We have an order from a technical school for one working tabletop warehouse lift: a feed conveyor, a lift and three storage trays one above the other. Pupils will program it in automation lessons, and it goes on show at the open day. A box is put on the conveyor, someone presses a button, and the box ends up in the chosen tray. Boxes are 80 x 40 x 20 mm and weigh up to 0.5 kg. I want the trays at least 140 mm apart, the workings visible from all round, and any delivery done within 15 seconds.

It stands in a dry classroom on a strip of bench 800 mm long and 320 mm deep, under a shelf at 760 mm. The controls can stand loose in front. Keep the whole lot under 12 kg so that one teacher can carry it. It plugs into 230 V, but everything on the lift runs at low voltage from a supply of 120 W at most. The school teaches on the S7-1200 (110 x 100 x 75 mm, 35 mm top-hat rail), so use that, and let the lift unplug from it without undoing wires.

Pupils make mistakes. A wrong program mustn't wreck the lift, a power cut mustn't drop the load, and one switch must stop all motion. A hand caught by the lift mustn't be pressed with more than 75 N. With the base held, it should take a 100 N shove or lean on the main structure and 50 N on small things that stick out. We're a small metal and model shop and will build just this one, so no tooling made specially for it, and one fitter puts it together with hand tools.

**Design reasoning**

**What has to be lifted, and how fast**

The box is small, so the carriage will be most of the weight. I allow 1.6 kg for a carriage with its own drive; with the 0.5 kg box that is 2.1 kg, or 20.6 N. Three trays at 155 mm pitch need 310 mm of lift between the lowest and the highest, and overtravel makes it 350 mm. Fifteen seconds for the longest delivery leaves room for about 50 mm/s on the lift and twice that on the belts.

**Getting the box off the lift**

A pusher would need more than 130 mm of stroke inside a shaft 200 mm long. A tipping platform can't draw the box in from the conveyor, and it throws the box into the tray. I put a short belt on the carriage instead. It uses the same 40 mm rollers, bearings and gearmotor as the feed conveyor, so most belt parts are made twice from one drawing. The facing rollers have their axes 53 mm apart, which an 80 mm box bridges, and the deck belt parks 2 mm below the conveyor belt so that the box steps down. On the far side each tray has a chute at 15 degrees, lined with PTFE tape. Tan 15° is 0.27, above the friction I expect of card on PTFE, so the box slides clear of the deck by itself.

**Hoist and holding**

A fine lead screw would hold the load, but at 2 mm lead it has to turn at 1,560 rpm over the full height and needs bearings at both ends. A toothed belt runs in a loop and needs a second pulley at the foot of the tower. I choose a rope winch with a self-locking worm gearmotor of the window-lift kind, which holds without power.

Two 1 mm braided lines run from one beech spool, each under its own sheave on the carriage and up to a stud in the roof. The two falls halve the torque. The lines are 64 mm apart, so they also help against the deck motor, which hangs out in front: 0.44 kg at 85 mm is 0.37 N m, at most 4 N on guides 93 mm apart.

The lines wind at 36 mm diameter, so one turn lifts 56.5 mm, and 55 rpm gives 52 mm/s. At the top the lines lean about 30 degrees, so the 20.6 N load counts as 24 N. That needs 24 x 0.018 / 2 = 0.22 N m. The motor could give 2.9 N m at 7 A, far too much near hands. A regulator limits it to 2.5 A. After 1.4 to 1 A of no-load current, that leaves 0.57 to 0.72 N m, or 63 to 80 N at the carriage. Unlimited, the motor would pull 81 N in each line; the line holds 500 N.

The spool is wood, and I don't trust a press fit in wood with the torque. A steel hub centres it and a 4 mm spring pin drives it. The free end runs in a bronze bush.

**A tower that is also the guide**

Aluminium profile with bought linear rails would work, but it is bulky and hides the carriage. Four 20 x 20 x 2 steel angles, 580 mm long, are both frame and track: eight acetal shoes run inside them. A welded tower is never exact, so the shoes sit in slots that shift 0.75 mm either way and are set to the finished tower, with 0.5 mm of play a side along the conveyor and 1 mm across. The front stays open below the top rail because the deck motor travels there.

**Making one**

With no special tooling, most parts come from laser-cut sheet, sawn bar and lathe work. Side plates are 2 mm, beds and trays 1 mm, bent at an inside radius equal to the thickness. Clinch nuts replace loose nuts where a hand can't reach. Rollers are turned acetal, crowned 0.3 mm on the radius so that the belts centre, and the idler axles slide 2 mm either way in slots for tension. The baseboard is 15 mm plywood, routed with all its holes. The connector box and the mains cord clamp are printed, the clamp in flame-retardant ABS.

**When the program is wrong**

Limits that exist only in the program are no help against a bad program. Two overtravel switches lie in the hoist motor's own line and open at −8 and +327 mm; a diode across each lets the motor run back. Rubber buffers end the travel at −14 and +336 mm. Four more switches mark home and the three levels, so there are no encoders. The rocker switch opens the main relay and cuts all three motors. Each regulator also cuts off after one second of stall.

The supply gives 24 V at 5 A. A converter makes 12 V for the motors, limited to 7.5 A. At worst the controller takes 12 W, the sensors and lamps 3 W and the converter 100 W. Signals go through two 25-pin plugs on the connector box. The converter's 24 V lead has a keyed plug of its own, and the socket for it is glued to the baseboard under the conveyor. The deck motor's lead hangs free from the front left post, with the deck sensor's lead tied to it.

**Assembly and service**

The tower is welded and painted first. The carriage is built on its front plate: bed and idler, then motor, driven roller, belt and sheaves. The rear plate closes it. It goes into the tower from below before the tower is screwed to the board from underneath. Then the lines are reeved and the deck levelled at the roof studs. To change the conveyor's belt, the fitter takes off its rear plate and its idler. The deck's belt is more work: the lines have to be undone, the tower unscrewed from the board and the carriage taken out from below.

**Check against the brief**

- Box and trays: pitch 155 mm against at least 140, met. The stated box fits; that it slides home on the tape is to be tested. The tightest place is under the left cross rail at the middle tray, 26.5 mm above the belt. A sensor 23.5 mm above the conveyor belt lets the program keep taller boxes from that tray. Each tray takes one box.
- Visible from all round: met; the tower has no panels, and the guards that it must get are clear.
- Time: from the far end of the conveyor to the top tray, 475 / 120 + 315 / 52 + 128 / 120 = 11.1 s plus soft starts. Met by calculation with the lift at home. From the top tray its return adds 6.1 s and misses the 15 s, so the controller must take orders only at home.
- Space: 722 x 280 mm, since the trays overhang the board by 22 mm, and about 690 mm high over the winch lead, not counting the loose leads on the bench in front. Met: 800 x 320 x 760 mm is allowed, and guards and fastening must fit in it too.
- Mass: 10.6 kg with the controls, summed from estimates. To be weighed.
- Power: the supply is a 120 W one, met, and the lift itself gets 24 V at most. The 115 W drawn counts on a converter that loses 10 W at 90 W out, which its data sheet must confirm.
- Controller and unplugging: met. The signals part at the two 25-pin plugs. A 24 V lead that ran unbroken from the supply's terminals to the converter would have to be undone there, so it has a keyed plug for 5 A; it carries 100 / 24 = 4.2 A at most.
- Wrong program, power cut, stop switch: provided for as above. The worm's hold, both overtravel switches and the stop are to be tested before delivery.
- Pressing force: upward, 80 N less about 16 N of empty carriage is 64 N; downward, lines can't push, so only the weight acts, 21 N. The spool would go on paying out, though, and a carriage then freed would drop: a slack-line switch in the motor's line, not in the model yet, must prevent that before release. To be tested with a force gauge.
- 100 N on the structure: the upright beside the spool sees 100 x 70 / 53.3 = 131 MPa, of S235's 235. The 2 mm roof at its foot, if only 20 mm of width carries, sees 100 x 70 / 13.33 = 525 MPa, above S355: the true width must be worked out, or the foot stiffened. The same shove lifts the rear pair of tower feet with 100 x 652 / 130 = 500 N, up to 415 N of it on the nearer one. That is 126 MPa in its tab, also S235. A plain 9 mm washer would press some 10 MPa into the plywood and might dent it, so the base screws have 12 mm washers: 415 N on 89 mm² is under 5 MPa. Posts, rails, trays, roof, winch bracket and conveyor are to be tested.
- 50 N on small parts: the tallest sensor bracket sees 50 x 45 / 9 = 250 MPa, within S355. The other small parts are to be tested.
- Tooling and assembly: no tool is made specially. Once the shop has welded the tower and pressed in nuts, bearings and hubs, one fitter needs only hand tools. Met.

Two more weak spots I can't accept. Standing loose, the lift tips at about 19 N across its top (9.4 kg with its weight near mid-board, 137 mm to the feet's edge, 682 mm up), so its baseboard must be fastened to the bench whenever pupils are near, by clamps or brackets still to be worked out for the 100 N shove. And the shaft is open, so finger safety rests on the current limit alone: clear guards must close it, except where the box passes, keep the view, and stand out in front round the path of the deck motor and its lead. Guards and fastening together may weigh the 1.4 kg that is left. Neither the fastening nor the guards are in the model that follows yet, and both hold up its release, as do the slack-line switch and the open question of the roof's strength.

design.py (build123d, millimetres) builds the pieces and their assembly, and ends with product, the parts list, where each made piece names the folder of its shop programs. Its other words: bodies: what moves as one, the first standing still; joins: how the copies of a body hold; joints: a tree, each at 0 in the pose drawn; after: joints that move first; loose: taken away before the rest moves; stops: copies that meet at the end of a range; couples: gears, screws, belts and cables; followers: pushed along until they touch; cables: drawn only; order: each copy with the way it comes from, and how far; show: about six seconds of the product at work; beside: lies by the product; carries: the load of its use; yearly: how many are made in a year; spec: the ratings, loads, sizes and flows of such a product; turn: leaves its place by turning; drives: what moves each axis; tools: tool points with their payload; unit: two parts of one bought reducer or screw. Part 1 of 3:

FILE: design.py
"""Tabletop warehouse lift: feed conveyor, rope hoist with a belt deck, three trays."""
from math import cos, degrees, hypot, radians, sin, tan

from build123d import *


# ---- baseboard; the origin lies on the table under the tower's middle
BOARD_L, BOARD_W, BOARD_T = 700, 280, 15
BOARD_X, BOARD_Y = 190, -20
FOOT_W, FOOT_L, FOOT_H, FOOT_INSET, FOOT_SINK = 22, 42, 15, 3, 7.2
TOP = FOOT_H + BOARD_T
CLEAR = {2: 2.4, 3: 3.4, 4: 4.5, 5: 5.5}  # ISO 273 medium
CLINCH_HOLE = {4: 5.4, 5: 6.4}
PILOT, PILOT_DEPTH, WOOD_PILOT, BOLT_HOLE, CABLE_HOLE = 2.2, 16, 2.5, 5.5, 10
BASE_WASHER = (12, 4.3, 1)  # wide, so that a shove on the tower doesn't dent the plywood

# ---- tower: open on all sides, with no guard where the carriage passes rails and trays
TOWER_W, TOWER_D, POST_H = 200, 140, 580
LEG, LEG_T = 20, 2  # the angle's root radius, 3.5 at most, is left out
ROOT_RELIEF = 3  # chamfer on what lies in an angle's root
HALF_W, HALF_D = TOWER_W / 2, TOWER_D / 2
ROOF_Z, ROOF_T = TOP + POST_H, 2
RAIL_H = 20
TOP_RAIL_Z, CROSS_RAIL_Z, BASE_RAIL_Z = 586, 338, TOP + 11
TAB_L, TAB_W, TAB_T, TAB_HOLE, STOP_TAB_T = 22, 16, 4, 13, 3
BUFFER_D, BUFFER_H, BUFFER_X, BUFFER_Y = 10, 15, 90, 60
TRAY_OUT, TRAY_WALL, TRAY_SLOPE, TRAY_PITCH, TRAY_Z = 82, 40, 5, 155, 105
TRAY_PLATE_W, TRAY_PLATE_L = 94, 78
CHUTE_SLOPE, LINER_SIZE = 15, (76, 90, 0.3)  # on the lined plate a box slides to the tray's end wall, 10 clear of the deck
SHEET_T, PLATE_T = 1, 2  # each is bent at an inside radius of its own thickness

# ---- belts: conveyor and deck share rollers, axles and motors
ROLLER_D, ROLLER_L, CROWN, CROWN_L = 40, 98, 0.3, 20
BELT_W, BELT_T = 90, 1.5
INSIDE = 53  # from the middle to a side plate
OUTSIDE = INSIDE + PLATE_T
SIDE_H, SLOT_TRAVEL, HUB_HOLE = 22, 4, 22
BEARING_BORE, BEARING_D, BEARING_W = 8, 22, 7  # 608
AXLE_D, COLLAR_D, COLLAR_L, IDLER_BORE, SEAT_D = 7.98, 12, 3.9, 18, 21.91
SEAT_FLOAT = 0.3  # one seat of an idler is deeper, so that the warm roller can grow
AXLE_SHOULDER_D, AXLE_TAP, AXLE_DRILL = 10, 12.5, 16
HUB_D, HUB_L, SPIGOT_D, SPIGOT_L, HUB_SCREW, KNURL_GRIP = 20, 16, 16, 18, 11, 0.08
SHAFT_D, SHAFT_FLAT, SHAFT_OUT = 10, 4, 14
HUB_SETBACK = OUTSIDE - ROLLER_L / 2  # from a motor's mounting face to its roller or spool
CONVEYOR_Z, IDLER_X, DRIVE_X = 122, 119, 475
CONVEYOR_LEGS, CONVEYOR_LEG_W, CONVEYOR_FOOT, FOOT_NUT_Y = (152, 484), 32, 20, 41
CONVEYOR_SCREWS = (182, 278, 374)
CONVEYOR_MID, BED_GAP, BED_DROP, BED_FLANGE = (IDLER_X + DRIVE_X) / 2, 4, 0.3, 26

# ---- carriage
DECK_Z, DECK_X, DECK_SCREW_X = 120, 66, 32
HOIST_RANGE = (-14, 336)
LEVELS = [5 + k * TRAY_PITCH for k in range(3)]  # the tray plate points at the belt's nose, so the belt drives a box until it is off the deck
APEX_Z, APEX_R, FRAME_BASE, WINDOW_BASE, WINDOW_Z, WINDOW_R = 80, 24, 58, 37, 30, 20
EAR_X, EAR_W, SHOE_ZS = 91.5, 10, (-52, 41)
GUIDE_PLAY, GUIDE_SLOT = (0.5, 1), 1.5  # a side, in x and y; shoes and cams are set to the welded tower in slots
SHOE_W, SHOE_L, SHOE_PITCH, SHOE_REACH = 9, 18, 10, 5.5  # reach: from the screws to the running face
SHOE_X, SHOE_T = HALF_W - LEG_T - GUIDE_PLAY[0] - SHOE_REACH, HALF_D - LEG_T - GUIDE_PLAY[1] - OUTSIDE
CAM_X, CAM_Z, CAM_W, CAM_L, CAM_T, CAM_RISE, CAM_DWELL = 65, 30, 8, 24, 11.5, 4, 10  # a key reaches both screws of a cam over the belt
SHEAVE_Z, SHEAVE_Y, SHEAVE_D, SHEAVE_W, SHEAVE_ROOT = 204, 32, 44, 16, 37
SHEAVE_HUB_D, SHEAVE_HUB_L, SHEAVE_BORE, GROOVE_W, GROOVE_MOUTH, END_PLAY = 14, 12.7, 8.1, 2, 12, 0.3
KEEPER_GAP = 0.5  # between the sheaves' rims and the rod under them, so that a slack rope can't leave its groove
KEEPER_Z = SHEAVE_Z - (SHEAVE_D + BEARING_BORE) / 2 - KEEPER_GAP

# ---- winch
WINCH_X, WINCH_Z, WINCH_TILT, DECK_TILT = -74, 650, 12, 42
SPOOL_D, BARREL_D, SPOOL_L, SPOOL_RIM, SPOOL_CONE = 50, 35, 92, 5, 3
SPOOL_Y = SPOOL_L / 2  # the spool is centred over the sheaves
SPOOL_SPIGOT_L, CROSS_PIN_D, CROSS_PIN_L, CROSS_PIN_AT = 32, 4, 32, 24
PIN_D, PIN_L, PIN_COLLAR, JOURNAL_D, JOURNAL_L, JOURNAL_PLAY = 8, 20, 18, 6, 7, 0.1
BUSH_D, BUSH_GRIP, BUSH_FLANGE_D, BUSH_FLANGE_T = 8, 0.04, 11, 1.5
UPRIGHT_W, UPRIGHT_T, UPRIGHT_H = 20, 4, 70
BRACKET_Y, BRACKET_LEG_X, BRACKET_LEG_W = SPOOL_Y + HUB_SETBACK, 36, 20
BRACKET_FOOT, BRACKET_SKIRT, BRACKET_SCREW = (44, 16), 6, (15, 8)
ROPE_D, STUD_X = 1, 58  # braided polyester, 500 N
EYELETS, EYELET_D = [(WINCH_X + (BARREL_D + ROPE_D) / 2, y) for y in (-SHEAVE_Y, SHEAVE_Y)], 6  # each in its sheave's plane, so both ropes run alike
DEAD_TURNS, ROPE_HOLE, FLANGE_HOLE, BORE_ROOM = 3, 2.2, (9, -17.5), 2
STUD_HEAD_D, STUD_HEAD_H, STUD_L, STUD_BORE, STUD_Z = 8, 4, 18, 2.5, ROOF_Z + 8
STUD_RELIEF, STUD_MOUTH = (3.9, 1.5), 3.3
ROPE_SCREW = (5, -10)

# ---- gearmotors: x, y about the output shaft, z from the mounting face
CASE_Z0, CASE_Z1, CASE_R, CASE_WALL, LUG_D = 17, 43, 27, 2, 10
MOTOR_MID = (CASE_Z0 + CASE_Z1) / 2
BELT_MOTOR = dict(can_d=40, can_t=28, can_l=60, flange=-64, worm=-14, tip=-18, lugs=((-42, -33), (-20, 29), (6, -32)))
WINCH_MOTOR = dict(can_d=34, can_t=26, can_l=60, flange=-57, worm=-26, tip=16, lugs=((-42, -17), (-31, 12), (33, 0), (-30, -32)))
FIRST_WHEEL, WORM_D, ARMATURE_SHAFT = (-35, 3), 7, 5
WORM_RATIO, SPUR_RATIO, WINCH_RATIO = 32, 2.125, 68

# ---- sensing
LEVER_PIVOT, LEVER_ROLLER, LEVER_SWING = (6, -8), (8.6, 13), 8
SWITCH_Z = DECK_Z + CAM_Z - LEVER_ROLLER[1]  # a switch at this height has its roller at the middle of the parked cam
SWITCH_LEAD, HOME_PRESS = 6, 4.9  # a cam stops this far short of the roller, 2 mm after the trip, and holds the lever in by so many degrees
LIMIT_SWITCHES = (121, 472)  # they open at hoist -8 and 327
LEFT_SWITCHES = (SWITCH_Z - SWITCH_LEAD, *[SWITCH_Z + SWITCH_LEAD + level for level in LEVELS[1:]])  # home is reached from above, the levels from below
RIGHT_SWITCHES = (LIMIT_SWITCHES[0], SWITCH_Z + SWITCH_LEAD + LEVELS[0], LIMIT_SWITCHES[1])
SWITCH_X, SWITCH_HOLE_X, SWITCH_PITCH = 82, 84.5, 9.5  # subminiature microswitch, DIN 41635 B
SENSOR_PAD, SENSOR_OFFSET, SENSOR_STALK, STALK_T, DECK_SENSOR = 14, 8, 6, 3, (39, 38)
HIGH_EYE, MID_EYE, LOW_EYE = 52, 45, 28  # over the rollers' axis: too high for the deck, too high for the middle tray, any box

# ---- boards and fittings along the front
PCB_T = 1.6
BUTTON_AT, BUTTON_SIZE, BUTTON_SPACER = (-100, -127), (94, 54), 25
BUTTON_HOLES = [(x, y) for x in (-42, 42) for y in (-22, 22)]
BUTTON_XS, BUTTON_Y, BUTTON_PLUG, POWER_LAMP = (-24, -6, 12, 30), 14, (42, 0), (-42, 12)
LAMP_AT, LAMP_SIZE, LAMP_SPACER = (-96, -89), (48, 24), 45
LAMP_HOLES, LAMP_XS, LAMP_Y, LAMP_PLUG = [(-19.5, -4), (19.5, -4)], (-10, 0, 10), -7.5, (-7, 7)
RELAY_AT, RELAY_SIZE, RELAY_SPACER = (109, -110), (86, 68), 5
RELAY_HOLES = [(x, y) for x in (-39, 39) for y in (-30, 30)]
RELAY_XS, RELAY_Y, RELAY_TERMINAL, RELAY_PLUG, TERMINAL_PITCH = (-33, -16.5, 0, 16.5, 33), -15, (12, 28), (-22, 28), 5.08
COVER_AT, COVER_SIZE, COVER_Z, COVER_T = (101, -125), (100, 66), 70, 3
COVER_HOLES = [(x, y) for x in (-41, 41) for y in (-25, 25)]
DOWEL_D, DOWEL_HOLE, DOWEL_IN, FUSE_AT = 10, 10.1, 10, (104, -133)
BOX_AT, BOX_SIZE, BOX_WALL = (196, -119), (68, 78, 42), 2.4
BOX_SCREWS = [(x, y) for x in (-29, 29) for y in (-33, 33)]
DSUB_YS, DSUB_SCREWS, DSUB_CUT = (-21, 11), 47.04, (42.6, 11.8)  # D-sub 25, IEC 60807-3, mounted from the front
DSUB_SHELL = (41.3, 10.7)  # behind the flange
BOX_NOTCH_Y, BOX_NOTCH = 17, (16, 11)
PANEL_X, PANEL_Y, PANEL_Z, PANEL_SIZE, PANEL_T = 388, -152, 38, (60, 80), 4
PANEL_SCREW, PANEL_HOLE, PANEL_HOLE_D = (18, 14), (15, 27), 4
CLEAT_SIZE, CLEAT_SCREW_X = (60, 20, 32), 9
DUCT_W, DUCT_H, DUCT_WALL = 20, 12, 1.2
DUCT_FRONT_Y, DUCT_REAR_Y, DUCT_END_X, DUCT_FRONT_X, DUCT_REAR_X = -102, 106, 529, 240, -10
TOWER_DUCT_AT, TOWER_DUCT_L = (5, -86), 80
CLIP_X, CLIP_W, CLIP_FOOT, CLIP_TOP = 499, 14, 22, 10
STRIP_AT, STRIP_WAYS, BLOCK_AT, BLOCK_WAYS = (-62, 84), 10, (528, -136), 5
STRIP_PITCH, STRIP_W, STRIP_ENTRY_Z, DIODE_WIRE, DIODE_WAYS = 8, 18, 3.5, 1.3, (6, 8)
CONVERTER_AT, CONVERTER_PITCH, REGULATORS_AT, REGULATOR_PITCH = (250, 0), 64, ((345, -5), (415, -5), (190, 64)), 46  # deck, conveyor, hoist
CONVERTER_SIZE, REGULATOR_SIZE = (58, 52, 24), (40, 34, 18)
POWER_PLUG_AT = (296, -20)  # the mouth of the 24 V lead's socket, between the converter and the deck's regulator
PLUMB_AT, PLUMB_HITCH_Z = (0, BRACKET_Y + MOTOR_MID, 362), 622  # the padlock hangs behind the shaft, clear of the carriage however it turns
LEAD_X, LEAD_CLIPS, REAR_CLIPS = -92, (559, 435, 271, 119), (570, 430, 275, 111)
DECK_CLIP = (21, 188)
CARTON_X, CARTON_SIZE = 330, (80, 40, 20)  # a box is 70 long at least, to bridge the belts, and 90 across its corners at most, to fit a tray askew

# ---- on the table
RAIL_AT, RAIL_TURN, RAIL_ENDS, SUPPLY_X = (384, -282), -26, (-135, 115), -100
SUPPLY_W, SUPPLY_D, SUPPLY_H, SUPPLY_TERMINAL_Z, CASE_SCREW = 52, 110, 104, 92, (-46, 92)
CORD_D, BAND_Z, BAND_H = 7, 76, 22
BAND_T, BAND_EAR, BAND_PLAY, BAND_POCKET = 8.5, (2.4, 14), 0.1, (27, 10, 20)  # the black band on the supply clamps the cord and shuts in its cores
BAND_Y = -SUPPLY_D / 2 - BAND_PLAY
CORD_SQUEEZE, CAP_W, CAP_T, CAP_SCREWS = 0.8, 50, 3, [(-8, 5), (8, 5)]
ROCKER_AT, MAINS_PLUG_AT = (266, -354), (-88, -272)

FRONT, BACK, DOWN = (90, 0, 0), (-90, 0, 0), (180, 0, 0)  # where a piece's own +z points
ON_FLOOR = (Align.CENTER, Align.CENTER, Align.MIN)
UNDER = (Align.CENTER, Align.CENTER, Align.MAX)
SIDES = (-1, 1)


def about(centre, offsets):
    return [(centre[0] + x, centre[1] + y) for x, y in offsets]


def turned(points, angle):
    a = radians(angle)
    return [(x * cos(a) - y * sin(a), x * sin(a) + y * cos(a)) for x, y in points]


FEET = about((BOARD_X, BOARD_Y), [(i * ((BOARD_L - FOOT_W) / 2 - FOOT_INSET), j * ((BOARD_W - FOOT_L) / 2 - FOOT_INSET)) for i in SIDES for j in SIDES])
TOWER_BOLTS = [(i * (HALF_W + TAB_HOLE), j * (HALF_D - LEG / 2)) for i in SIDES for j in SIDES]
CONVEYOR_BOLTS = [(x, j * FOOT_NUT_Y) for j in SIDES for x in CONVEYOR_LEGS]
BUFFERS = [(BUFFER_X, -BUFFER_Y), (-BUFFER_X, BUFFER_Y)]
PILLARS = about(BUTTON_AT, BUTTON_HOLES) + about(LAMP_AT, LAMP_HOLES)
CLEAT_AT = (PANEL_X, PANEL_Y + CLEAT_SIZE[1] / 2)
CLEAT_SCREWS = [(i * CLEAT_SCREW_X, 0) for i in SIDES]
UNDER_SCREWS, LID_SCREWS = about(CLEAT_AT, CLEAT_SCREWS), about(BOX_AT, BOX_SCREWS)
MODULE_SCREWS = about(CONVERTER_AT, [(0, j * CONVERTER_PITCH / 2) for j in SIDES]) + [(x, y + j * REGULATOR_PITCH / 2) for x, y in REGULATORS_AT for j in SIDES]
STRIP_SCREWS = about(STRIP_AT, [(i * (4 * STRIP_WAYS - 8), 0) for i in SIDES]) + about(BLOCK_AT, [(0, j * (4 * BLOCK_WAYS - 8)) for j in SIDES])
STRIP_XS = [STRIP_AT[0] + STRIP_PITCH * (k - (STRIP_WAYS - 1) / 2) for k in range(STRIP_WAYS)]
DIODE_SCREWS = [(STRIP_XS[k + leg] - STRIP_AT[0], 5) for k in DIODE_WAYS for leg in (0, 1)]
CLIP_Y = DUCT_FRONT_Y - DUCT_W / 2 - 2 * SHEET_T
CLIP_SCREW = (CLIP_X, CLIP_Y - 14)
DECK_LUGS = about((DECK_X, 0), turned(BELT_MOTOR["lugs"], -DECK_TILT))
CONVEYOR_LUGS = about((DRIVE_X, 0), BELT_MOTOR["lugs"])
WINCH_LUGS = turned([(-x, y) for x, y in WINCH_MOTOR["lugs"]], WINCH_TILT)
CROSS_PIN_WAY = turned([(0, 1)], WINCH_TILT)[0]
PLATE_RISE = CHUTE_SLOPE - TRAY_SLOPE
PLATE_LEG = TRAY_PLATE_L * sin(radians(PLATE_RISE)) - SHEET_T * cos(radians(PLATE_RISE))
SHOES = [(i * SHOE_X, z) for i in SIDES for z in SHOE_ZS]
SHOE_HOLES = [(0, j * SHOE_PITCH / 2) for j in SIDES]
SHOE_SCREWS = [p for shoe in SHOES for p in about(shoe, SHOE_HOLES)]
CAM_SCREWS = [p for i in SIDES for p in about((i * CAM_X, CAM_Z), SHOE_HOLES)]
ROOF_SCREWS = [(WINCH_X + BRACKET_LEG_X + i * BRACKET_SCREW[0], BRACKET_Y + PLATE_T + BRACKET_SCREW[1]) for i in SIDES]
BOARD_HOLES = {  # through holes of the baseboard by diameter
    PILOT: about(RELAY_AT, RELAY_HOLES) + MODULE_SCREWS + STRIP_SCREWS + PILLARS + [CLIP_SCREW],
    WOOD_PILOT: LID_SCREWS,
    4: FEET + UNDER_SCREWS,
    CLEAR[4]: BUFFERS,
    BOLT_HOLE: TOWER_BOLTS + CONVEYOR_BOLTS,
    CABLE_HOLE: [BOX_AT],
}


# ======================================================================== features
def drill(points, d, plane=Plane.XY, depth=None):
    """Holes from a plane into the part in hand: through, or blind with a 118 degree point."""
    with Locations(plane), Locations(*points):
        if depth is None:
            Cylinder(d / 2, 400, mode=Mode.SUBTRACT)
        else:
            Cylinder(d / 2, depth, align=UNDER, mode=Mode.SUBTRACT)
            with Locations((0, 0, -depth)):
                Cone(0, d / 2, 0.3 * d, align=UNDER, mode=Mode.SUBTRACT)


def spin(*profile, mode=Mode.ADD):
    """Revolves (radius, z) corners about Z."""
    with BuildSketch(Plane.XZ) as half:
        Polygon(*profile, align=None)
    revolve(half.sketch, Axis.Z, mode=mode)


def block(x0, x1, y0, y1, z0, z1, mode=Mode.ADD):
    with Locations(((x0 + x1) / 2, (y0 + y1) / 2, (z0 + z1) / 2)):
        Box(abs(x1 - x0), abs(y1 - y0), abs(z1 - z0), mode=mode)


def boss(points, d, z0, z1, mode=Mode.ADD):
    with Locations(*[(x, y, z0) for x, y in points]):
        Cylinder(d / 2, z1 - z0, align=ON_FLOOR, mode=mode)


def rod(x0, x1, y, z, d, mode=Mode.ADD):
    with Locations(((x0 + x1) / 2, y, z)):
        Cylinder(d / 2, abs(x1 - x0), rotation=(0, 90, 0), mode=mode)


def fold(at, outward, width, t, angle=90, up=(0, 0, 1)):
    """Adds a bend that starts at a sheet's edge, and gives the plane of the flange's outer face (y runs along the flange)."""
    at, outward, up, a = Vector(at), Vector(outward), Vector(up), radians(angle)
    along, centre = outward.cross(up), at + up * 2 * t
    with BuildSketch(Plane(at + up * t / 2, along, outward)) as edge:
        Rectangle(width, t)
    revolve(edge.sketch, Axis(centre, along), angle)
    inward = up * cos(a) - outward * sin(a)
    return Plane(centre - inward * 2 * t, along, inward)


def arch(base, z0, z, r):
    """In a sketch: a gable on a base of that half width, rounded off by a circle at height z."""
    reach = hypot(base, z - z0)
    side = (reach ** 2 - r ** 2) ** 0.5
    x, y = r * (r * base + side * (z - z0)) / reach ** 2, z + r * (side * base - r * (z - z0)) / reach ** 2
    with BuildSketch() as gable:
        with BuildLine():
            Polyline((-x, y), (-base, z0), (base, z0), (x, y))
            ThreePointArc((x, y), (0, z + r), (-x, y))
        make_face()
    return gable.sketch


ORIGIN = [(0, 0)]
CUT = Mode.SUBTRACT


# ======================================================================== base
def make_baseboard():
    with BuildPart() as p:
        with Locations((BOARD_X, BOARD_Y)):
            Box(BOARD_L, BOARD_W, BOARD_T, align=UNDER)
        fillet(p.edges().filter_by(Axis.Z), 2)
        for d, points in BOARD_HOLES.items():
            drill(points, d)
        with Locations(*FEET):
            Cone(0, FOOT_SINK / 2, FOOT_SINK / 2, align=UNDER, mode=CUT)
        boss(about(COVER_AT, COVER_HOLES), DOWEL_HOLE, -DOWEL_IN, 0, CUT)
    return p.part


def make_foot():
    with BuildPart() as p:
        Box(FOOT_W, FOOT_L, FOOT_H, align=ON_FLOOR)
        drill(ORIGIN, WOOD_PILOT)
    return p.part


def duct(length, start=0, end=0):
    """Self-adhesive mini trunking along x; a mitred end leans by that angle."""
    lean = [tan(radians(a)) * DUCT_W / 2 for a in (start, end)]
    with BuildPart() as p:
        with BuildSketch():
            Polygon((-lean[0], -DUCT_W / 2), (length - lean[1], -DUCT_W / 2), (length + lean[1], DUCT_W / 2), (lean[0], DUCT_W / 2), align=None)
        extrude(amount=DUCT_H)
        block(-DUCT_W, length + DUCT_W, DUCT_WALL - DUCT_W / 2, DUCT_W / 2 - DUCT_WALL, DUCT_WALL, DUCT_H - DUCT_WALL, CUT)
    return p.part


DUCTS = {"front": (DUCT_END_X - DUCT_FRONT_X, 0, -45), "end": (DUCT_REAR_Y - DUCT_FRONT_Y, 45, -45),
         "rear": (DUCT_END_X - DUCT_REAR_X, 45, 0), "tower": (TOWER_DUCT_L, 0, 0)}


def make_front_duct():
    return duct(*DUCTS["front"])


def make_end_duct():
    return duct(*DUCTS["end"])


def make_rear_duct():
    return duct(*DUCTS["rear"])


def make_tower_duct():
    return duct(*DUCTS["tower"])


def make_duct_clip():
    t = SHEET_T
    with BuildPart() as p:
        block(-CLIP_W / 2, CLIP_W / 2, -CLIP_FOOT - t, -t, 0, t)
        web = fold((0, -t, 0), (0, 1, 0), CLIP_W, t)
        with BuildSketch(web):
            Rectangle(CLIP_W, DUCT_H - 3 * t, align=(Align.CENTER, Align.MIN))
        extrude(amount=t)
        tongue = fold((0, 0, DUCT_H - t), (0, 0, 1), CLIP_W, t, up=(0, 1, 0))
        with BuildSketch(tongue):
            Rectangle(CLIP_W, CLIP_TOP, align=(Align.CENTER, Align.MIN))
        extrude(amount=t)
        drill([(0, CLIP_SCREW[1] - CLIP_Y)], CLEAR[3])
    return p.part


# ======================================================================== tower
def switch_holes(levels):
    return [z - TOP + j * SWITCH_PITCH / 2 for z in levels for j in SIDES]


def post(plane=None, levels=()):
    with BuildPart() as p:
        with BuildSketch():
            Polygon((0, 0), (LEG, 0), (LEG, LEG_T), (LEG_T, LEG_T), (LEG_T, LEG), (0, LEG), align=None)
        extrude(amount=POST_H)
        if levels:
            drill([(HALF_W - SWITCH_HOLE_X, z) for z in switch_holes(levels)], CLEAR[2], plane)
    return p.part


def make_front_post():
    return post()


def make_rear_left_post():
    return post(Plane.YZ, LEFT_SWITCHES)


def make_rear_right_post():
    return post(Plane.XZ, RIGHT_SWITCHES)


def make_long_rail():
    with BuildPart() as p:
        Box(TOWER_W - 2 * LEG, LEG_T, RAIL_H)
    return p.part


def make_short_rail():
    with BuildPart() as p:
        Box(TOWER_D - 2 * LEG, LEG_T, RAIL_H)
    return p.part


def make_foot_tab():
    with BuildPart() as p:
        block(0, TAB_L, -TAB_W / 2, TAB_W / 2, 0, TAB_T)
        drill([(TAB_HOLE, 0)], 4)
    return p.part


def make_stop_tab():
    with BuildPart() as p:
        Box(TAB_W, TAB_W, STOP_TAB_T, align=ON_FLOOR)
        chamfer(p.edges().filter_by(Axis.Z).group_by(Axis.X)[-1].sort_by(Axis.Y)[0], ROOT_RELIEF)
        drill(ORIGIN, 4)
    return p.part


def make_roof():
    with BuildPart() as p:
        with BuildSketch():
            RectangleRounded(TOWER_W, TOWER_D, 1)
        extrude(amount=ROOF_T)
        drill(EYELETS, EYELET_D + 0.3)
        drill([(STUD_X, j * SHEAVE_Y) for j in SIDES], CLEAR[5])
        drill(ROOF_SCREWS, 5)
    return p.part


def make_upright():
    with BuildPart() as p:
        foot = ROOF_Z + ROOF_T - WINCH_Z
        block(-UPRIGHT_W / 2, UPRIGHT_W / 2, foot, foot + UPRIGHT_H, 0, UPRIGHT_T)
        drill(ORIGIN, BUSH_D)
    return p.part


def make_tray():
    """Lies on its floor; once it is tilted by the slope, its rim is level and its ends are plumb."""
    t, a = SHEET_T, radians(TRAY_SLOPE)
    half, floor = HALF_D - 2 * t, (TRAY_OUT - 2 * t) / cos(a) - 2 * t * tan(a)
    rim_in, rim_out = turned([(0, TRAY_WALL), (t + 0.3 - TRAY_OUT, TRAY_WALL)], -TRAY_SLOPE)
    heel_in, heel_out = 2 * t * tan(a), rim_out[0] - (rim_out[1] - 2 * t) * tan(a)
    end_h = TRAY_WALL + floor * sin(a) - 2 * t * cos(a)
    with BuildPart() as p:
        block(2 * t - floor, 0, -half, half, 0, t)
        block(-floor, 0, 2 * t - half, half - 2 * t, 0, t)
        middle = t - floor / 2
        for j in SIDES:
            wall = fold((middle, j * half, 0), (0, j, 0), floor - 2 * t, t)
            corners = [(heel_out, 2 * t), (heel_in, 2 * t), rim_in, rim_out][::j]
            with BuildSketch(wall):
                Polygon(*[(j * (x - middle), z - 2 * t) for x, z in corners], align=None)
            extrude(amount=t)
        end = fold((-floor, 0, 0), (-1, 0, 0), 2 * half - 4 * t, t, 90 + TRAY_SLOPE)
        with BuildSketch(end):
            Rectangle(TOWER_D, end_h, align=(Align.CENTER, Align.MIN))
        extrude(amount=t)
    return p.part


def make_tray_plate():
    """A chute, lying on its sliding face: its leg shuts the tray's mouth, and its low end rests on the tray's floor."""
    t = SHEET_T
    with BuildPart() as p:
        block(-TRAY_PLATE_L, 0, -TRAY_PLATE_W / 2, TRAY_PLATE_W / 2, 0, t)
        leg = fold((0, 0, 0), (1, 0, 0), TRAY_PLATE_W, t, 90 + PLATE_RISE)
        with BuildSketch(leg):
            Rectangle(TRAY_PLATE_W, PLATE_LEG, align=(Align.CENTER, Align.MIN))
        extrude(amount=t)
    return p.part


# ======================================================================== winch
SPOOL_PROFILE = [(SPOOL_D / 2 - 1, 0), (SPOOL_D / 2, 1), (SPOOL_D / 2, SPOOL_RIM), (BARREL_D / 2, SPOOL_RIM + SPOOL_CONE)]


def make_spool():
    with BuildPart() as p:
        spin((0, 0), *SPOOL_PROFILE, *[(r, SPOOL_L - z) for r, z in SPOOL_PROFILE[::-1]], (0, SPOOL_L))
        rear, front = Plane((0, 0, 0), (1, 0, 0), (0, 0, -1)), Plane.XY.offset(SPOOL_L)
        drill(ORIGIN, PIN_D, front, PIN_L + BORE_ROOM)
        drill(ORIGIN, SPIGOT_D, rear, SPOOL_SPIGOT_L + BORE_ROOM)
        drill([ROPE_SCREW], PILOT, front, PIN_L)
        drill(ORIGIN, CROSS_PIN_D, Plane((0, 0, CROSS_PIN_AT), z_dir=(*CROSS_PIN_WAY, 0)))
        drill([FLANGE_HOLE], ROPE_HOLE)
    return p.part


def make_spool_axle():
    pin, collar, journal, end = (PIN_D + KNURL_GRIP) / 2, COLLAR_D / 2, (JOURNAL_D - JOURNAL_PLAY) / 2, PIN_COLLAR + JOURNAL_L
    with BuildPart() as p:
        boss(ORIGIN, 2 * pin, -PIN_L, 0)
        boss(ORIGIN, 2 * collar, 0, PIN_COLLAR)
        boss(ORIGIN, 2 * journal, PIN_COLLAR, end)
        ends = p.edges().filter_by(GeomType.CIRCLE).sort_by(Axis.Z)
        chamfer([ends[0], ends[-1]], 0.5)
    return p.part


def make_spool_bush():
    with BuildPart() as p:
        boss(ORIGIN, BUSH_FLANGE_D, -BUSH_FLANGE_T, 0)
        boss(ORIGIN, BUSH_D + BUSH_GRIP, 0, UPRIGHT_T)
        chamfer(p.edges().sort_by(Axis.Z)[-1], 0.3)
        drill(ORIGIN, JOURNAL_D)
    return p.part


def make_winch_bracket():
    t, heel = PLATE_T, ROOF_Z + ROOF_T + 2 * PLATE_T - WINCH_Z
    with BuildPart() as p:
        with BuildSketch():
            Circle(18)
            for lug in WINCH_LUGS[:3]:
                SlotCenterPoint((lug[0] / 2, lug[1] / 2), lug, 16)
            with Locations((BRACKET_LEG_X, heel)):
                Rectangle(BRACKET_LEG_W, WINCH_LUGS[0][1] - heel, align=(Align.CENTER, Align.MIN))
                Rectangle(BRACKET_FOOT[0], BRACKET_SKIRT, align=(Align.CENTER, Align.MIN))
        extrude(amount=t)
        drill(ORIGIN, HUB_HOLE)
        drill(WINCH_LUGS, CLEAR[5])
        foot = fold((BRACKET_LEG_X, heel, t), (0, -1, 0), BRACKET_FOOT[0], t, up=(0, 0, -1))
        with BuildSketch(foot):
            Rectangle(*BRACKET_FOOT, align=(Align.CENTER, Align.MIN))
            with Locations(*[(i * BRACKET_SCREW[0], BRACKET_SCREW[1]) for i in SIDES]):
                Circle(CLINCH_HOLE[4] / 2, mode=CUT)
        extrude(amount=t)
    return p.part


def make_rope_stud():
    with BuildPart() as p:
        boss(ORIGIN, 5, -STUD_L, -STUD_RELIEF[1])
        chamfer(p.edges().sort_by(Axis.Z)[0], 0.5)
        boss(ORIGIN, STUD_RELIEF[0], -STUD_RELIEF[1], 0)
        boss(ORIGIN, STUD_HEAD_D, 0, STUD_HEAD_H)
        drill(ORIGIN, STUD_BORE)
        spin((0, -STUD_L), (STUD_MOUTH / 2, -STUD_L), (0, STUD_MOUTH / 2 - STUD_L), mode=CUT)
    return p.part


# ======================================================================== belt parts
def roller_blank():
    r = ROLLER_D / 2
    spin((0, 0), (r - CROWN - 0.5, 0), (r - CROWN, 0.5), (r, CROWN_L), (r, ROLLER_L - CROWN_L),
         (r - CROWN, ROLLER_L - 0.5), (r - CROWN - 0.5, ROLLER_L), (0, ROLLER_L))


def seat(d, z, depth):
    """A bore with a lead-in, from the face at z; a negative depth goes down."""
    spin((0, z), (d / 2 + 0.5, z), (d / 2, z + 0.5 * depth / abs(depth)), (d / 2, z + depth), (0, z + depth), mode=CUT)


def make_idler_roller():
    with BuildPart() as p:
        roller_blank()
        drill(ORIGIN, IDLER_BORE)
        seat(SEAT_D, 0, BEARING_W)
        seat(SEAT_D, ROLLER_L, -BEARING_W - SEAT_FLOAT)
    return p.part


def make_drive_roller():
    with BuildPart() as p:
        roller_blank()
        drill(ORIGIN, SPIGOT_D - 1)
        seat(SEAT_D, 0, BEARING_W)
        seat(SPIGOT_D, ROLLER_L, -SPIGOT_L - 1)
    return p.part


def motor_hub(spigot, pinned=False):
    with BuildPart() as p:
        boss(ORIGIN, SPIGOT_D + KNURL_GRIP, -spigot, 0)
        boss(ORIGIN, HUB_D, 0, HUB_L)
        drill(ORIGIN, SHAFT_D)
        rims = p.edges().filter_by(GeomType.CIRCLE).group_by(Axis.Z)
        chamfer(rims[0] + rims[-1], 0.5)
        with Locations((0, 0, HUB_SCREW)):
            Cylinder(2, HUB_D, rotation=BACK, align=ON_FLOOR, mode=CUT)
        if pinned:
            drill([(0, -CROSS_PIN_AT)], CROSS_PIN_D, Plane.XZ)
    return p.part


def make_drive_hub():
    return motor_hub(SPIGOT_L)


def make_spool_hub():  # the knurl centres the spool, and a cross pin carries its torque
    return motor_hub(SPOOL_SPIGOT_L, pinned=True)


def axle(shoulders=0):
    with BuildPart() as p:
        Cylinder(AXLE_D / 2, 2 * INSIDE)
        chamfer(p.edges().filter_by(GeomType.CIRCLE), 0.3)
        if shoulders:
            Cylinder(AXLE_SHOULDER_D / 2, shoulders)
        for end in (Plane.XY.offset(INSIDE), Plane.YX.offset(INSIDE)):
            drill(ORIGIN, 4.2, end, AXLE_DRILL)
            with Locations(end):
                Cylinder(2.5, AXLE_TAP, align=UNDER, mode=CUT)
    return p.part


def make_idler_axle():
    return axle(ROLLER_L - 2 * BEARING_W)


def make_sheave_axle():  # a second one under the sheaves is the rope keeper
    return axle()


def make_stub_axle():
    with BuildPart() as p:
        boss(ORIGIN, COLLAR_D, 0, COLLAR_L)
        boss(ORIGIN, AXLE_D, COLLAR_L, COLLAR_L + BEARING_W + 1)
        chamfer(p.edges().sort_by(Axis.Z)[-1], 0.3)
        drill(ORIGIN, 5)
    return p.part


def sleeve(d, bore, length):
    with BuildPart() as p:
        Cylinder(d / 2, length, align=ON_FLOOR)
        drill(ORIGIN, bore)
    return p.part


def make_axle_collar():
    return sleeve(COLLAR_D, SHEAVE_BORE, COLLAR_L)


def bed(length, screws, notch=0):
    """Lies on its sliding face; the flanges carry clinch nuts at the height of the rollers' axis."""
    t = SHEET_T
    with BuildPart() as p:
        Box(length, 2 * INSIDE - 4 * t, t, align=ON_FLOOR)
        for j in SIDES:
            flange = fold((0, j * (INSIDE - 2 * t), 0), (0, j, 0), length, t)
            with BuildSketch(flange) as s:
                Rectangle(length, BED_FLANGE, align=(Align.CENTER, Align.MIN))
                fillet(s.vertices().group_by(Axis.Y)[-1], 2)
                with Locations(*[(j * x, ROLLER_D / 2 - BED_DROP - 2 * t) for x in screws]):
                    Circle(CLINCH_HOLE[4] / 2, mode=CUT)
                if notch:
                    with Locations((0, BED_FLANGE)):
                        RectangleRounded(notch, 2 * BED_FLANGE - 14, 2, mode=CUT)
            extrude(amount=t)
    return p.part


def make_conveyor_bed():
    return bed(DRIVE_X - IDLER_X - ROLLER_D - 2 * BED_GAP, [x - CONVEYOR_MID for x in CONVEYOR_SCREWS])


def make_deck_bed():
    return bed(2 * DECK_X - ROLLER_D - 2 * BED_GAP, (-DECK_SCREW_X, DECK_SCREW_X), notch=42)


def conveyor_side(front):
    """Drawn as seen from the front, y = 0 at the rollers' axis; the feet turn in under the belt."""
    t, heel = PLATE_T, TOP + 2 * PLATE_T - CONVEYOR_Z
    with BuildPart() as p:
        with BuildSketch():
            with Locations((CONVEYOR_MID, 0)):
                RectangleRounded(DRIVE_X - IDLER_X + 28, SIDE_H, 5)
            with Locations(*[(x, heel) for x in CONVEYOR_LEGS]):
                Rectangle(CONVEYOR_LEG_W, SIDE_H / 2 - heel, align=(Align.CENTER, Align.MIN))
            if front:
                with Locations((DRIVE_X, 0)):
                    Circle(HUB_HOLE / 2 + 5)
                for x, y in CONVEYOR_LUGS[:2]:
                    SlotCenterPoint((x, y / 2), (x, y), 18)
            with Locations((IDLER_X, 0)):
                SlotCenterToCenter(SLOT_TRAVEL, CLEAR[5], mode=CUT)
        extrude(amount=t)
        drill([(DRIVE_X, 0)], HUB_HOLE if front else CLEAR[5])
        drill([(x, 0) for x in CONVEYOR_SCREWS], CLEAR[4])
        if front:
            drill(CONVEYOR_LUGS, CLINCH_HOLE[5])
        for x in CONVEYOR_LEGS:
            foot = fold((x, heel, t if front else 0), (0, -1, 0), CONVEYOR_LEG_W, t, up=(0, 0, -1 if front else 1))
            with BuildSketch(foot):
                Rectangle(CONVEYOR_LEG_W, CONVEYOR_FOOT, align=(Align.CENTER, Align.MIN))
                with Locations((0, OUTSIDE - 2 * t - FOOT_NUT_Y)):
                    Circle(CLINCH_HOLE[4] / 2, mode=CUT)
            extrude(amount=t)
    return p.part


def make_conveyor_front():
    return conveyor_side(True)


def make_conveyor_rear():
    return conveyor_side(False)


# ======================================================================== carriage
def cheek(front):
    """An A-frame on a rail, with an ear for two shoes at each end; y = 0 at the rollers' axis."""
    frame, window = arch(FRAME_BASE, SIDE_H / 2, APEX_Z, APEX_R), arch(WINDOW_BASE, SIDE_H / 2, WINDOW_Z, WINDOW_R)
    with BuildPart() as p:
        with BuildSketch():
            add(frame)
            add(window, mode=CUT)
            Rectangle(2 * EAR_X, SIDE_H)
            with Locations(*[(i * EAR_X, sum(SHOE_ZS) / 2) for i in SIDES]):
                RectangleRounded(EAR_W, SHOE_ZS[1] - SHOE_ZS[0] + SHOE_L, 2)
            if front:
                with Locations((DECK_X, 0)):
                    Circle(HUB_HOLE / 2 + 7)
                SlotCenterPoint(((DECK_X - 10 + DECK_LUGS[1][0]) / 2, DECK_LUGS[1][1] / 2), DECK_LUGS[1], 16)
                SlotCenterPoint((DECK_LUGS[2][0], DECK_LUGS[2][1] / 2), DECK_LUGS[2], 16)
            else:
                with Locations(*[(i * CAM_X, 0) for i in SIDES]):
                    RectangleRounded(CAM_W + 2, CAM_Z + CAM_L / 2, 2, align=(Align.CENTER, Align.MIN))
            with Locations((-DECK_X, 0)):
                SlotCenterToCenter(SLOT_TRAVEL, CLEAR[5], mode=CUT)
            with Locations(*SHOE_SCREWS, *([] if front else CAM_SCREWS)):
                SlotCenterToCenter(GUIDE_SLOT, CLEAR[3], mode=CUT)
        extrude(amount=PLATE_T)
        drill([(0, z - DECK_Z) for z in (SHEAVE_Z, KEEPER_Z)], CLEAR[5])
        drill([(DECK_X, 0)], HUB_HOLE if front else CLEAR[5])
        drill([(i * DECK_SCREW_X, 0) for i in SIDES], CLEAR[4])
        if front:
            drill(DECK_LUGS, CLINCH_HOLE[5])
        else:
            drill([DECK_SENSOR], CLEAR[4])
    return p.part


def make_front_cheek():
    return cheek(True)


def make_rear_cheek():
    return cheek(False)


def make_guide_shoe():
    with BuildPart() as p:
        with BuildSketch():
            with Locations((SHOE_REACH, 0)):
                RectangleRounded(SHOE_W, SHOE_L, 1.5, align=(Align.MAX, Align.CENTER))
        extrude(amount=SHOE_T)
        with BuildSketch(Plane.XZ):
            Polygon((SHOE_REACH, SHOE_T), (SHOE_REACH - ROOT_RELIEF, SHOE_T), (SHOE_REACH, SHOE_T - ROOT_RELIEF), align=None)
        extrude(amount=SHOE_L, both=True, mode=CUT)
        drill(SHOE_HOLES, 3)
    return p.part


def make_switch_cam():
    w, l = CAM_W / 2, CAM_L / 2
    with BuildPart() as p:
        with BuildSketch() as s:
            Polygon((-w, -l), (w, -l), (w + CAM_RISE, -CAM_DWELL / 2), (w + CAM_RISE, CAM_DWELL / 2), (w, l), (-w, l), align=None)
            fillet(s.vertices(), 1.5)
        extrude(amount=CAM_T)
        drill(SHOE_HOLES, 3)
    return p.part


def make_sheave():
    r, w, root = SHEAVE_D / 2, SHEAVE_W / 2, SHEAVE_ROOT / 2
    with BuildPart() as p:
        Cylinder(r, SHEAVE_W)
        chamfer(p.edges().filter_by(GeomType.CIRCLE), 1)
        boss(ORIGIN, SHEAVE_HUB_D, w, w + SHEAVE_HUB_L)
        spin((r, -GROOVE_MOUTH / 2), (root, -GROOVE_W / 2), (root, GROOVE_W / 2), (r, GROOVE_MOUTH / 2), mode=CUT)
        drill(ORIGIN, SHEAVE_BORE)
    return p.part


SPACER_L = 2 * SHEAVE_Y - SHEAVE_W - 2 * END_PLAY


def make_sheave_spacer():
    return sleeve(COLLAR_D, SHEAVE_BORE, SPACER_L)


def stalk(height):
    x, y = eye = SENSOR_OFFSET, height
    with BuildPart() as p:
        with BuildSketch():
            with Locations((x + SENSOR_STALK / 2, 0)):
                RectangleRounded(SENSOR_PAD + 3, SENSOR_PAD, 1.5, align=(Align.MAX, Align.CENTER))
            with Locations((x, y / 2)):
                Rectangle(SENSOR_STALK, y)
            with Locations(eye):
                Circle(5.7)
        extrude(amount=STALK_T)
        drill(ORIGIN, CLEAR[4])
        drill([eye], 5.3)
    return p.part


def make_high_sensor_bracket():
    return stalk(HIGH_EYE)


def make_sensor_bracket():
    return stalk(MID_EYE)


def make_low_sensor_bracket():
    return stalk(LOW_EYE)


# ======================================================================== boards and their housings
def panel(size, t, holes, d, r=1):
    with BuildPart() as p:
        with BuildSketch():
            RectangleRounded(*size, r)
        extrude(amount=t)
        drill(holes, d)
    return p.part


def make_button_board():
    return panel(BUTTON_SIZE, PCB_T, BUTTON_HOLES, 3.2)


def make_lamp_board():
    return panel(LAMP_SIZE, PCB_T, LAMP_HOLES, 3.2)


RELAY_POST = (COVER_AT[0] + COVER_HOLES[-1][0] - RELAY_AT[0], COVER_AT[1] + COVER_HOLES[-1][1] - RELAY_AT[1])


def make_relay_board():
    with BuildPart() as p:
        add(panel(RELAY_SIZE, PCB_T, RELAY_HOLES, 3.2))
        drill([RELAY_POST], DOWEL_D + 2)
    return p.part


def make_cover():
    return panel(COVER_SIZE, COVER_T, COVER_HOLES, 4, r=2)


def make_cover_post():
    with BuildPart() as p:
        Cylinder(DOWEL_D / 2, COVER_Z - TOP + DOWEL_IN, align=UNDER)
        drill(ORIGIN, PILOT, depth=PILOT_DEPTH)
    return p.part


def make_connector_box():
    w, d, h = BOX_SIZE
    with BuildPart() as p:
        with BuildSketch():
            RectangleRounded(w, d, 3)
        extrude(amount=h)
        chamfer(p.edges().group_by(Axis.Z)[-1], 0.5)
        with BuildSketch():
            Rectangle(w - 2 * BOX_WALL, d - 2 * BOX_WALL)
            with Locations(*BOX_SCREWS):
                RectangleRounded(9, 10, 1, mode=CUT)
        extrude(amount=h - BOX_WALL, mode=CUT)
        drill(BOX_SCREWS, 4)
        with Locations(*[(x, y, h) for x, y in BOX_SCREWS]):
            Cone(0, FOOT_SINK / 2, FOOT_SINK / 2, align=UNDER, mode=CUT)
        with BuildSketch(Plane.XY.offset(h)):
            with Locations(*[(0, y) for y in DSUB_YS]):
                RectangleRounded(*DSUB_CUT, 2)
                SlotCenterToCenter(DSUB_SCREWS, CLEAR[3])
        extrude(amount=-BOX_WALL, mode=CUT)
        with Locations((-w / 2, BOX_NOTCH_Y), (w / 2, BOX_NOTCH_Y), (0, d / 2)):
            Box(BOX_NOTCH[0], BOX_NOTCH[0], BOX_NOTCH[1], align=ON_FLOOR, mode=CUT)
    return p.part


def make_front_panel():
    with BuildPart() as p:
        with BuildSketch():
            RectangleRounded(*PANEL_SIZE, 1, align=(Align.CENTER, Align.MIN))
        extrude(amount=PANEL_T)
        drill([(i * PANEL_SCREW[0], PANEL_SCREW[1]) for i in SIDES], CLEAR[3])
        drill([(i * PANEL_HOLE[0], PANEL_HOLE[1]) for i in SIDES], PANEL_HOLE_D)
    return p.part


CLEAT_PILOTS = [(i * PANEL_SCREW[0], PANEL_Z + PANEL_SCREW[1] - TOP) for i in SIDES]


def make_panel_cleat():
    with BuildPart() as p:
        Box(*CLEAT_SIZE, align=ON_FLOOR)
        drill(CLEAT_PILOTS, PILOT, Plane.XZ.offset(CLEAT_SIZE[1] / 2), PILOT_DEPTH)
        drill(CLEAT_SCREWS, PILOT, Plane((0, 0, 0), (1, 0, 0), (0, 0, -1)), PILOT_DEPTH)
    return p.part


# ======================================================================== bought gearmotors
def can_section(m, x, shrink=0):
    with BuildSketch(Plane.YZ.offset(x)) as s:
        with Locations((m["worm"], MOTOR_MID)):
            Circle(m["can_d"] / 2 - shrink)
            Rectangle(m["can_d"], m["can_t"] - 2 * shrink, mode=Mode.INTERSECT)
        fillet(s.vertices(), 4 - shrink)
    return s.sketch


def make_motor_can(m):
    x, y, end = m["flange"], m["worm"], m["flange"] - m["can_l"]
    outer, inner = can_section(m, x), can_section(m, x, 1.5)
    with BuildPart() as p:
        extrude(outer, -m["can_l"])
        fillet(p.edges().group_by(Axis.X)[0], 3)
        with BuildSketch(Plane.YZ.offset(x)):
            with Locations((y, MOTOR_MID)):
                RectangleRounded(m["can_d"] + 6, m["can_t"] + 1, 3)
        extrude(amount=-2)
        rod(end - 12, end, y, MOTOR_MID, 11)
        fillet(p.edges().sort_by(Axis.X)[0], 2)
        for j in SIDES:
            rod(x - 5, x - 2, y + j * (m["can_d"] / 2 - 0.5), MOTOR_MID - j * (m["can_t"] / 2 - 3), 5)
        extrude(inner, 3 - m["can_l"], mode=CUT)
        rod(end - 9, end + 3, y, MOTOR_MID, 8, CUT)
    return p.part


def make_magnet(m):
    """Built about the armature's axis."""
    with BuildPart() as p:
        with BuildSketch(Plane.YZ.offset(m["flange"] - 12)):
            Circle(m["can_d"] / 2 - 1.5)
            Circle(m["can_t"] / 2 - 1.5, mode=CUT)
            Rectangle(m["can_d"], m["can_t"] - 14, align=(Align.MIN, Align.CENTER), mode=Mode.INTERSECT)
        extrude(amount=-38)
    return p.part


def make_armature(m):  # worms and wheels of the bought motors are plain, without teeth
    x, y, end = m["flange"], m["worm"], m["flange"] - m["can_l"]
    with BuildPart() as p:
        rod(end - 8.8, m["tip"], y, MOTOR_MID, ARMATURE_SHAFT - 0.04)
        rod(x - 48, x - 14, y, MOTOR_MID, m["can_t"] - 4)  # laminations
        rod(x - 54, x - 8, y, MOTOR_MID, m["can_t"] - 10)  # winding heads
        rod(x - 6, x + 6, y, MOTOR_MID, 10)  # commutator
        rod(m["tip"] - 28, m["tip"] - 6.2, y, MOTOR_MID, WORM_D)
    return p.part


def worm_tunnel(m):
    x, y, _ = socket_place(m)
    block(x - 8, x + 6.5, y, y + 30, CASE_Z0, CASE_Z1 + 2, CUT)
    rod(m["flange"], m["flange"] + 7, m["worm"], MOTOR_MID, 20, CUT)
    rod(m["flange"], m["tip"] + 0.2, m["worm"], MOTOR_MID, 8, CUT)


def ribbed_lid(centre, r):
    with BuildSketch(Plane.XY.offset(CASE_Z1)) as ribs:
        with Locations(centre):
            Circle(r)
            Circle(r - 2, mode=CUT)
            Circle(8)
            with PolarLocations(r / 2 + 2, 8):
                Rectangle(r - 6, 1.6)
    extrude(ribs.sketch, 2)

def make_belt_gear_case():
    m = BELT_MOTOR
    with BuildPart() as p:
        boss(ORIGIN, 2 * CASE_R, CASE_Z0, CASE_Z1)
        boss([(FIRST_WHEEL[0], 0)], 2 * CASE_R - 2, CASE_Z0, CASE_Z1)
        block(m["flange"], m["flange"] + 14, m["worm"] - 23, m["worm"] + 23, CASE_Z0, CASE_Z1)
        ribbed_lid((0, 0), CASE_R - 1)
        ribbed_lid((FIRST_WHEEL[0], 0), CASE_R - 7)
        with BuildSketch(Plane.XY.offset(CASE_Z0)):
            for x, y in (*m["lugs"], (22, 20)):
                SlotCenterPoint((0.85 * x, 0.8 * y), (x, y), LUG_D + 1)
        extrude(amount=MOTOR_MID - CASE_Z0)
        boss(m["lugs"], LUG_D, 0, CASE_Z0)
        boss(m["lugs"], CLEAR[5], 0, MOTOR_MID, CUT)
        boss(ORIGIN, 2 * (CASE_R - CASE_WALL), CASE_Z0 + CASE_WALL, MOTOR_MID - 4.2, CUT)
        boss([FIRST_WHEEL], 30, CASE_Z0 + CASE_WALL, MOTOR_MID + 4.2, CUT)
        boss([FIRST_WHEEL], 5, CASE_Z0 + 0.8, CASE_Z1 - 2, CUT)
        boss(ORIGIN, SHAFT_D + 0.04, CASE_Z0, CASE_Z1 + 2, CUT)
        worm_tunnel(m)
    return p.part


def output_shaft(top):
    boss(ORIGIN, SHAFT_D - 0.02, -SHAFT_OUT + 0.5, top)
    with Locations((0, 0, -SHAFT_OUT)):
        Cone(SHAFT_D / 2 - 0.51, SHAFT_D / 2 - 0.01, 0.5, align=ON_FLOOR)
    block(-SHAFT_D, SHAFT_D, SHAFT_FLAT, SHAFT_D, -SHAFT_OUT, 12, CUT)


def make_output_gear():
    with BuildPart() as p:
        output_shaft(CASE_Z1 + 4)
        boss(ORIGIN, 48, CASE_Z0 + CASE_WALL + 0.2, MOTOR_MID - 4.4)
        boss(ORIGIN, 14, CASE_Z1 + 2.2, CASE_Z1 + 3.2)  # retaining washer
    return p.part


def make_first_wheel():
    with BuildPart() as p:
        boss([FIRST_WHEEL], 4.95, CASE_Z0 + 1, CASE_Z1 - 2.2)
        boss([FIRST_WHEEL], 21.9, CASE_Z0 + CASE_WALL + 0.2, MOTOR_MID - 4)  # pinion
        boss([FIRST_WHEEL], 26.6, MOTOR_MID - 4, MOTOR_MID + 4)  # worm wheel
    return p.part


def make_winch_gear_case():
    m = WINCH_MOTOR
    with BuildPart() as p:
        boss(ORIGIN, 2 * CASE_R, CASE_Z0, CASE_Z1)
        with BuildSketch(Plane.XY.offset(CASE_Z0)):
            x, y = m["flange"], m["worm"]
            Polygon((x, y - 19), (x + 10, y - 19), (x + 34, y - 6), (-10, y - 6), (-10, 10), (x + 10, y + 20), (x, y + 20), align=None)
        extrude(amount=CASE_Z1 - CASE_Z0)
        rod(x, m["tip"] + 4, y, MOTOR_MID, 13)
        ribbed_lid((0, 0), CASE_R - 1)
        with BuildSketch(Plane.XY.offset(CASE_Z0)):
            for x, y in m["lugs"][1:]:
                SlotCenterPoint((0.8 * x, 0.8 * y), (x, y), LUG_D + 1)
        extrude(amount=MOTOR_MID - CASE_Z0)
        boss(m["lugs"], LUG_D, 0, CASE_Z0)
        boss(m["lugs"], 5, 0, 14, CUT)
        boss(ORIGIN, 2 * (CASE_R - CASE_WALL), MOTOR_MID - 7.2, MOTOR_MID + 7.2, CUT)
        boss(ORIGIN, SHAFT_D + 0.04, CASE_Z0, CASE_Z1, CUT)
        worm_tunnel(m)
    return p.part


def make_winch_wheel():
    with BuildPart() as p:
        output_shaft(CASE_Z1 - 0.5)
        boss(ORIGIN, 44.6, MOTOR_MID - 4, MOTOR_MID + 4)
        boss(ORIGIN, 36, MOTOR_MID - 7, MOTOR_MID + 7)  # cushioned hub
    return p.part


def make_brush_holder(m):
    """A ring with two brushes, about the commutator."""
    x, y = m["flange"], m["worm"]
    with BuildPart() as p:
        rod(x, x + 7, y, MOTOR_MID, 20)
        rod(x, x + 7, y, MOTOR_MID, 17, CUT)
        block(x + 1, x + 5, y - 9, y + 9, MOTOR_MID - 2, MOTOR_MID + 2)
        rod(x, x + 7, y, MOTOR_MID, 10.1, CUT)
    return p.part


def socket_place(m):
    return m["flange"] + 5, m["worm"] + m["can_d"] / 2 + 3, MOTOR_MID


def make_motor_socket():
    with BuildPart() as p:
        block(-24, 6, 0, 5, -9, 9)
        block(-6, 6, 5, 8, -9, 9)
        block(-16, -11, 5, 9, -3, 3)
        block(-4, 4, 2, 8, -7, 7, CUT)
    return p.part


def make_motor_plug():
    with BuildPart() as p:
        block(-4.02, 4.02, 2, 24, -7, 7)
        chamfer(p.edges().group_by(Axis.Y)[-1], 1)
        for i in SIDES:
            block(i * 2.5, i * 5, 9, 24, -0.6, 0.6, CUT)  # waist between the two receptacles
    return p.part


# ======================================================================== other bought parts
def make_belt(centres):
    with BuildPart() as p:
        with BuildSketch():
            SlotCenterToCenter(centres, ROLLER_D + 2 * BELT_T)
            SlotCenterToCenter(centres, ROLLER_D, mode=CUT)
        extrude(amount=BELT_W / 2, both=True)
    return p.part


def make_buffer(stud):
    with BuildPart() as p:
        Cylinder(BUFFER_D / 2, BUFFER_H, align=ON_FLOOR)
        if stud:
            boss(ORIGIN, 4, -10, 0)
        else:
            boss(ORIGIN, 4, 0, 5, CUT)
    return p.part


def make_microswitch():
    with BuildPart() as p:
        Box(10, 6.5, 20)
        for j in SIDES:
            block(5, 7.2, j * 2.05, j * 3.25, -10, -6)
        drill([(SWITCH_X - SWITCH_HOLE_X, j * SWITCH_PITCH / 2) for j in SIDES], CLEAR[2], Plane.XZ)
    return p.part


def make_switch_lever():
    with BuildPart() as p:
        with BuildSketch(Plane.XZ):
            SlotCenterPoint([(a + b) / 2 for a, b in zip(LEVER_PIVOT, LEVER_ROLLER)], LEVER_ROLLER, 0.6)
            with Locations(LEVER_PIVOT):
                Circle(0.95)
            with Locations(LEVER_ROLLER):
                Circle(2.4)
        extrude(amount=2, both=True)
    return p.part


def make_eyelet():
    r = EYELET_D / 2
    with BuildPart() as p:
        spin((2.3, 1.5), (r + 1, 1.5), (r + 1, 0), (r, 0), (r, -3), (2.3, -3), (1.5, -1.5), (1.5, 0))
    return p.part


def make_cross_pin():  # ISO 8752, as fitted
    with BuildPart() as p:
        Cylinder((CROSS_PIN_D + BUSH_GRIP) / 2, CROSS_PIN_L)
        chamfer(p.edges().filter_by(GeomType.CIRCLE), 0.4)
        drill(ORIGIN, 2.4)
        block(0, CROSS_PIN_D, -0.15, 0.15, -CROSS_PIN_L, CROSS_PIN_L, CUT)
    return p.part


def make_tray_liner():
    with BuildPart() as p:
        Box(*LINER_SIZE, align=UNDER)
    return p.part


def make_diode():  # DO-201, its legs bent for two ways of a terminal strip
    with BuildPart() as p:
        with BuildLine():
            FilletPolyline((0, -7, 0), (0, 4, 0), (0, 4, 18), (STRIP_PITCH, 4, 18), (STRIP_PITCH, 4, 0), (STRIP_PITCH, -7, 0), radius=2)
        with BuildSketch(Plane.XZ.offset(7)):
            Circle(DIODE_WIRE / 2)
        sweep()
        boss([(0, 4)], 5.2, 4, 13)
    return p.part


def make_box_sensor():
    with BuildPart() as p:
        boss(ORIGIN, 8, 0, 4)
        boss(ORIGIN, 5, -7, 0)
    return p.part


def make_padlock():
    with BuildPart() as p:
        with BuildSketch():
            RectangleRounded(26, 12, 5)
        extrude(amount=31)
        fillet(p.edges().group_by(Axis.Z)[0], 2)
    return p.part


def make_shackle():
    with BuildPart() as p:
        with BuildLine(Plane.XZ):
            Line((-7, 31), (-7, 44))
            ThreePointArc((-7, 44), (0, 51), (7, 44))
            Line((7, 44), (7, 31))
        with BuildSketch(Plane.XY.offset(31)):
            with Locations((-7, 0)):
                Circle(2)
        sweep()
    return p.part


def make_pillar(length):
    with BuildPart() as p:
        with BuildSketch():
            RegularPolygon(2.75, 6, major_radius=False)
        extrude(amount=length)
        spin((0, 0), (1.45, 0), (1.45, -10), (0.3, -12), (0, -12))
        boss(ORIGIN, 3, length - 8, length, CUT)
    return p.part


def brick(w, d, h, edge=0.5):
    with BuildPart() as p:
        Box(w, d, h, align=ON_FLOOR)
        chamfer(p.edges().group_by(Axis.Z)[-1], edge)
    return p.part


def make_lamp(d, h):
    with BuildPart() as p:
        Cylinder(d / 2, h, align=ON_FLOOR)
        fillet(p.edges().sort_by(Axis.Z)[-1], d / 2 - 0.2)
        boss(ORIGIN, d + 0.8, 0, 1)
    return p.part


def make_signal_socket(ways):  # JST XH
    with BuildPart() as p:
        Box(2.5 * ways + 2.4, 5.8, 7, align=ON_FLOOR)
        block(-1.25 * ways - 0.4, 1.25 * ways + 0.4, -2.1, 2.1, 2, 7, CUT)
        block(-1, 1, -3, 0, 3, 7, CUT)
    return p.part


def make_signal_plug(ways):
    with BuildPart() as p:
        block(-1.25 * ways - 0.4, 1.25 * ways + 0.4, -2.12, 2.12, 2, 10)
        block(-0.9, 0.9, -2.9, 0, 3.2, 10)
    return p.part


def make_board_terminal():
    with BuildPart() as p:
        with BuildSketch(Plane.YZ):
            Polygon((-5.2, 0), (4.6, 0), (4.6, 8), (3, 13.8), (-3.5, 13.8), (-5.2, 8), align=None)
        extrude(amount=4 * TERMINAL_PITCH, both=True)
        ways = [((k - 3.5) * TERMINAL_PITCH, 0) for k in range(8)]
        boss(ways, 3.8, 11, 14, CUT)
        for x, _ in ways:
            block(x - 1.5, x + 1.5, 2, 5, 2, 6, CUT)
    return p.part


def make_terminal_strip(ways):
    with BuildPart() as p:
        Box(STRIP_PITCH * ways, STRIP_W, 7, align=ON_FLOOR)
        for k in range(ways):
            x = STRIP_PITCH * (k - (ways - 1) / 2)
            boss([(x, -5), (x, 5)], 6, 7, 14)
            boss([(x, -5), (x, 5)], 4, 11, 14, CUT)
            boss([(x, -5), (x, 5)], 3, STRIP_ENTRY_Z, 11, CUT)
            drill([(x, STRIP_ENTRY_Z)], DIODE_WIRE, Plane.XZ)  # wire entries
        drill([(i * (4 * ways - 8), 0) for i in SIDES], 3.2)
    return p.part


def make_terminal_screw():  # drawn only where it bears on a diode's leg
    with BuildPart() as p:
        boss(ORIGIN, 3, 0, 6.5)
        block(-2, 2, -0.3, 0.3, 5.5, 6.5, CUT)
    return p.part
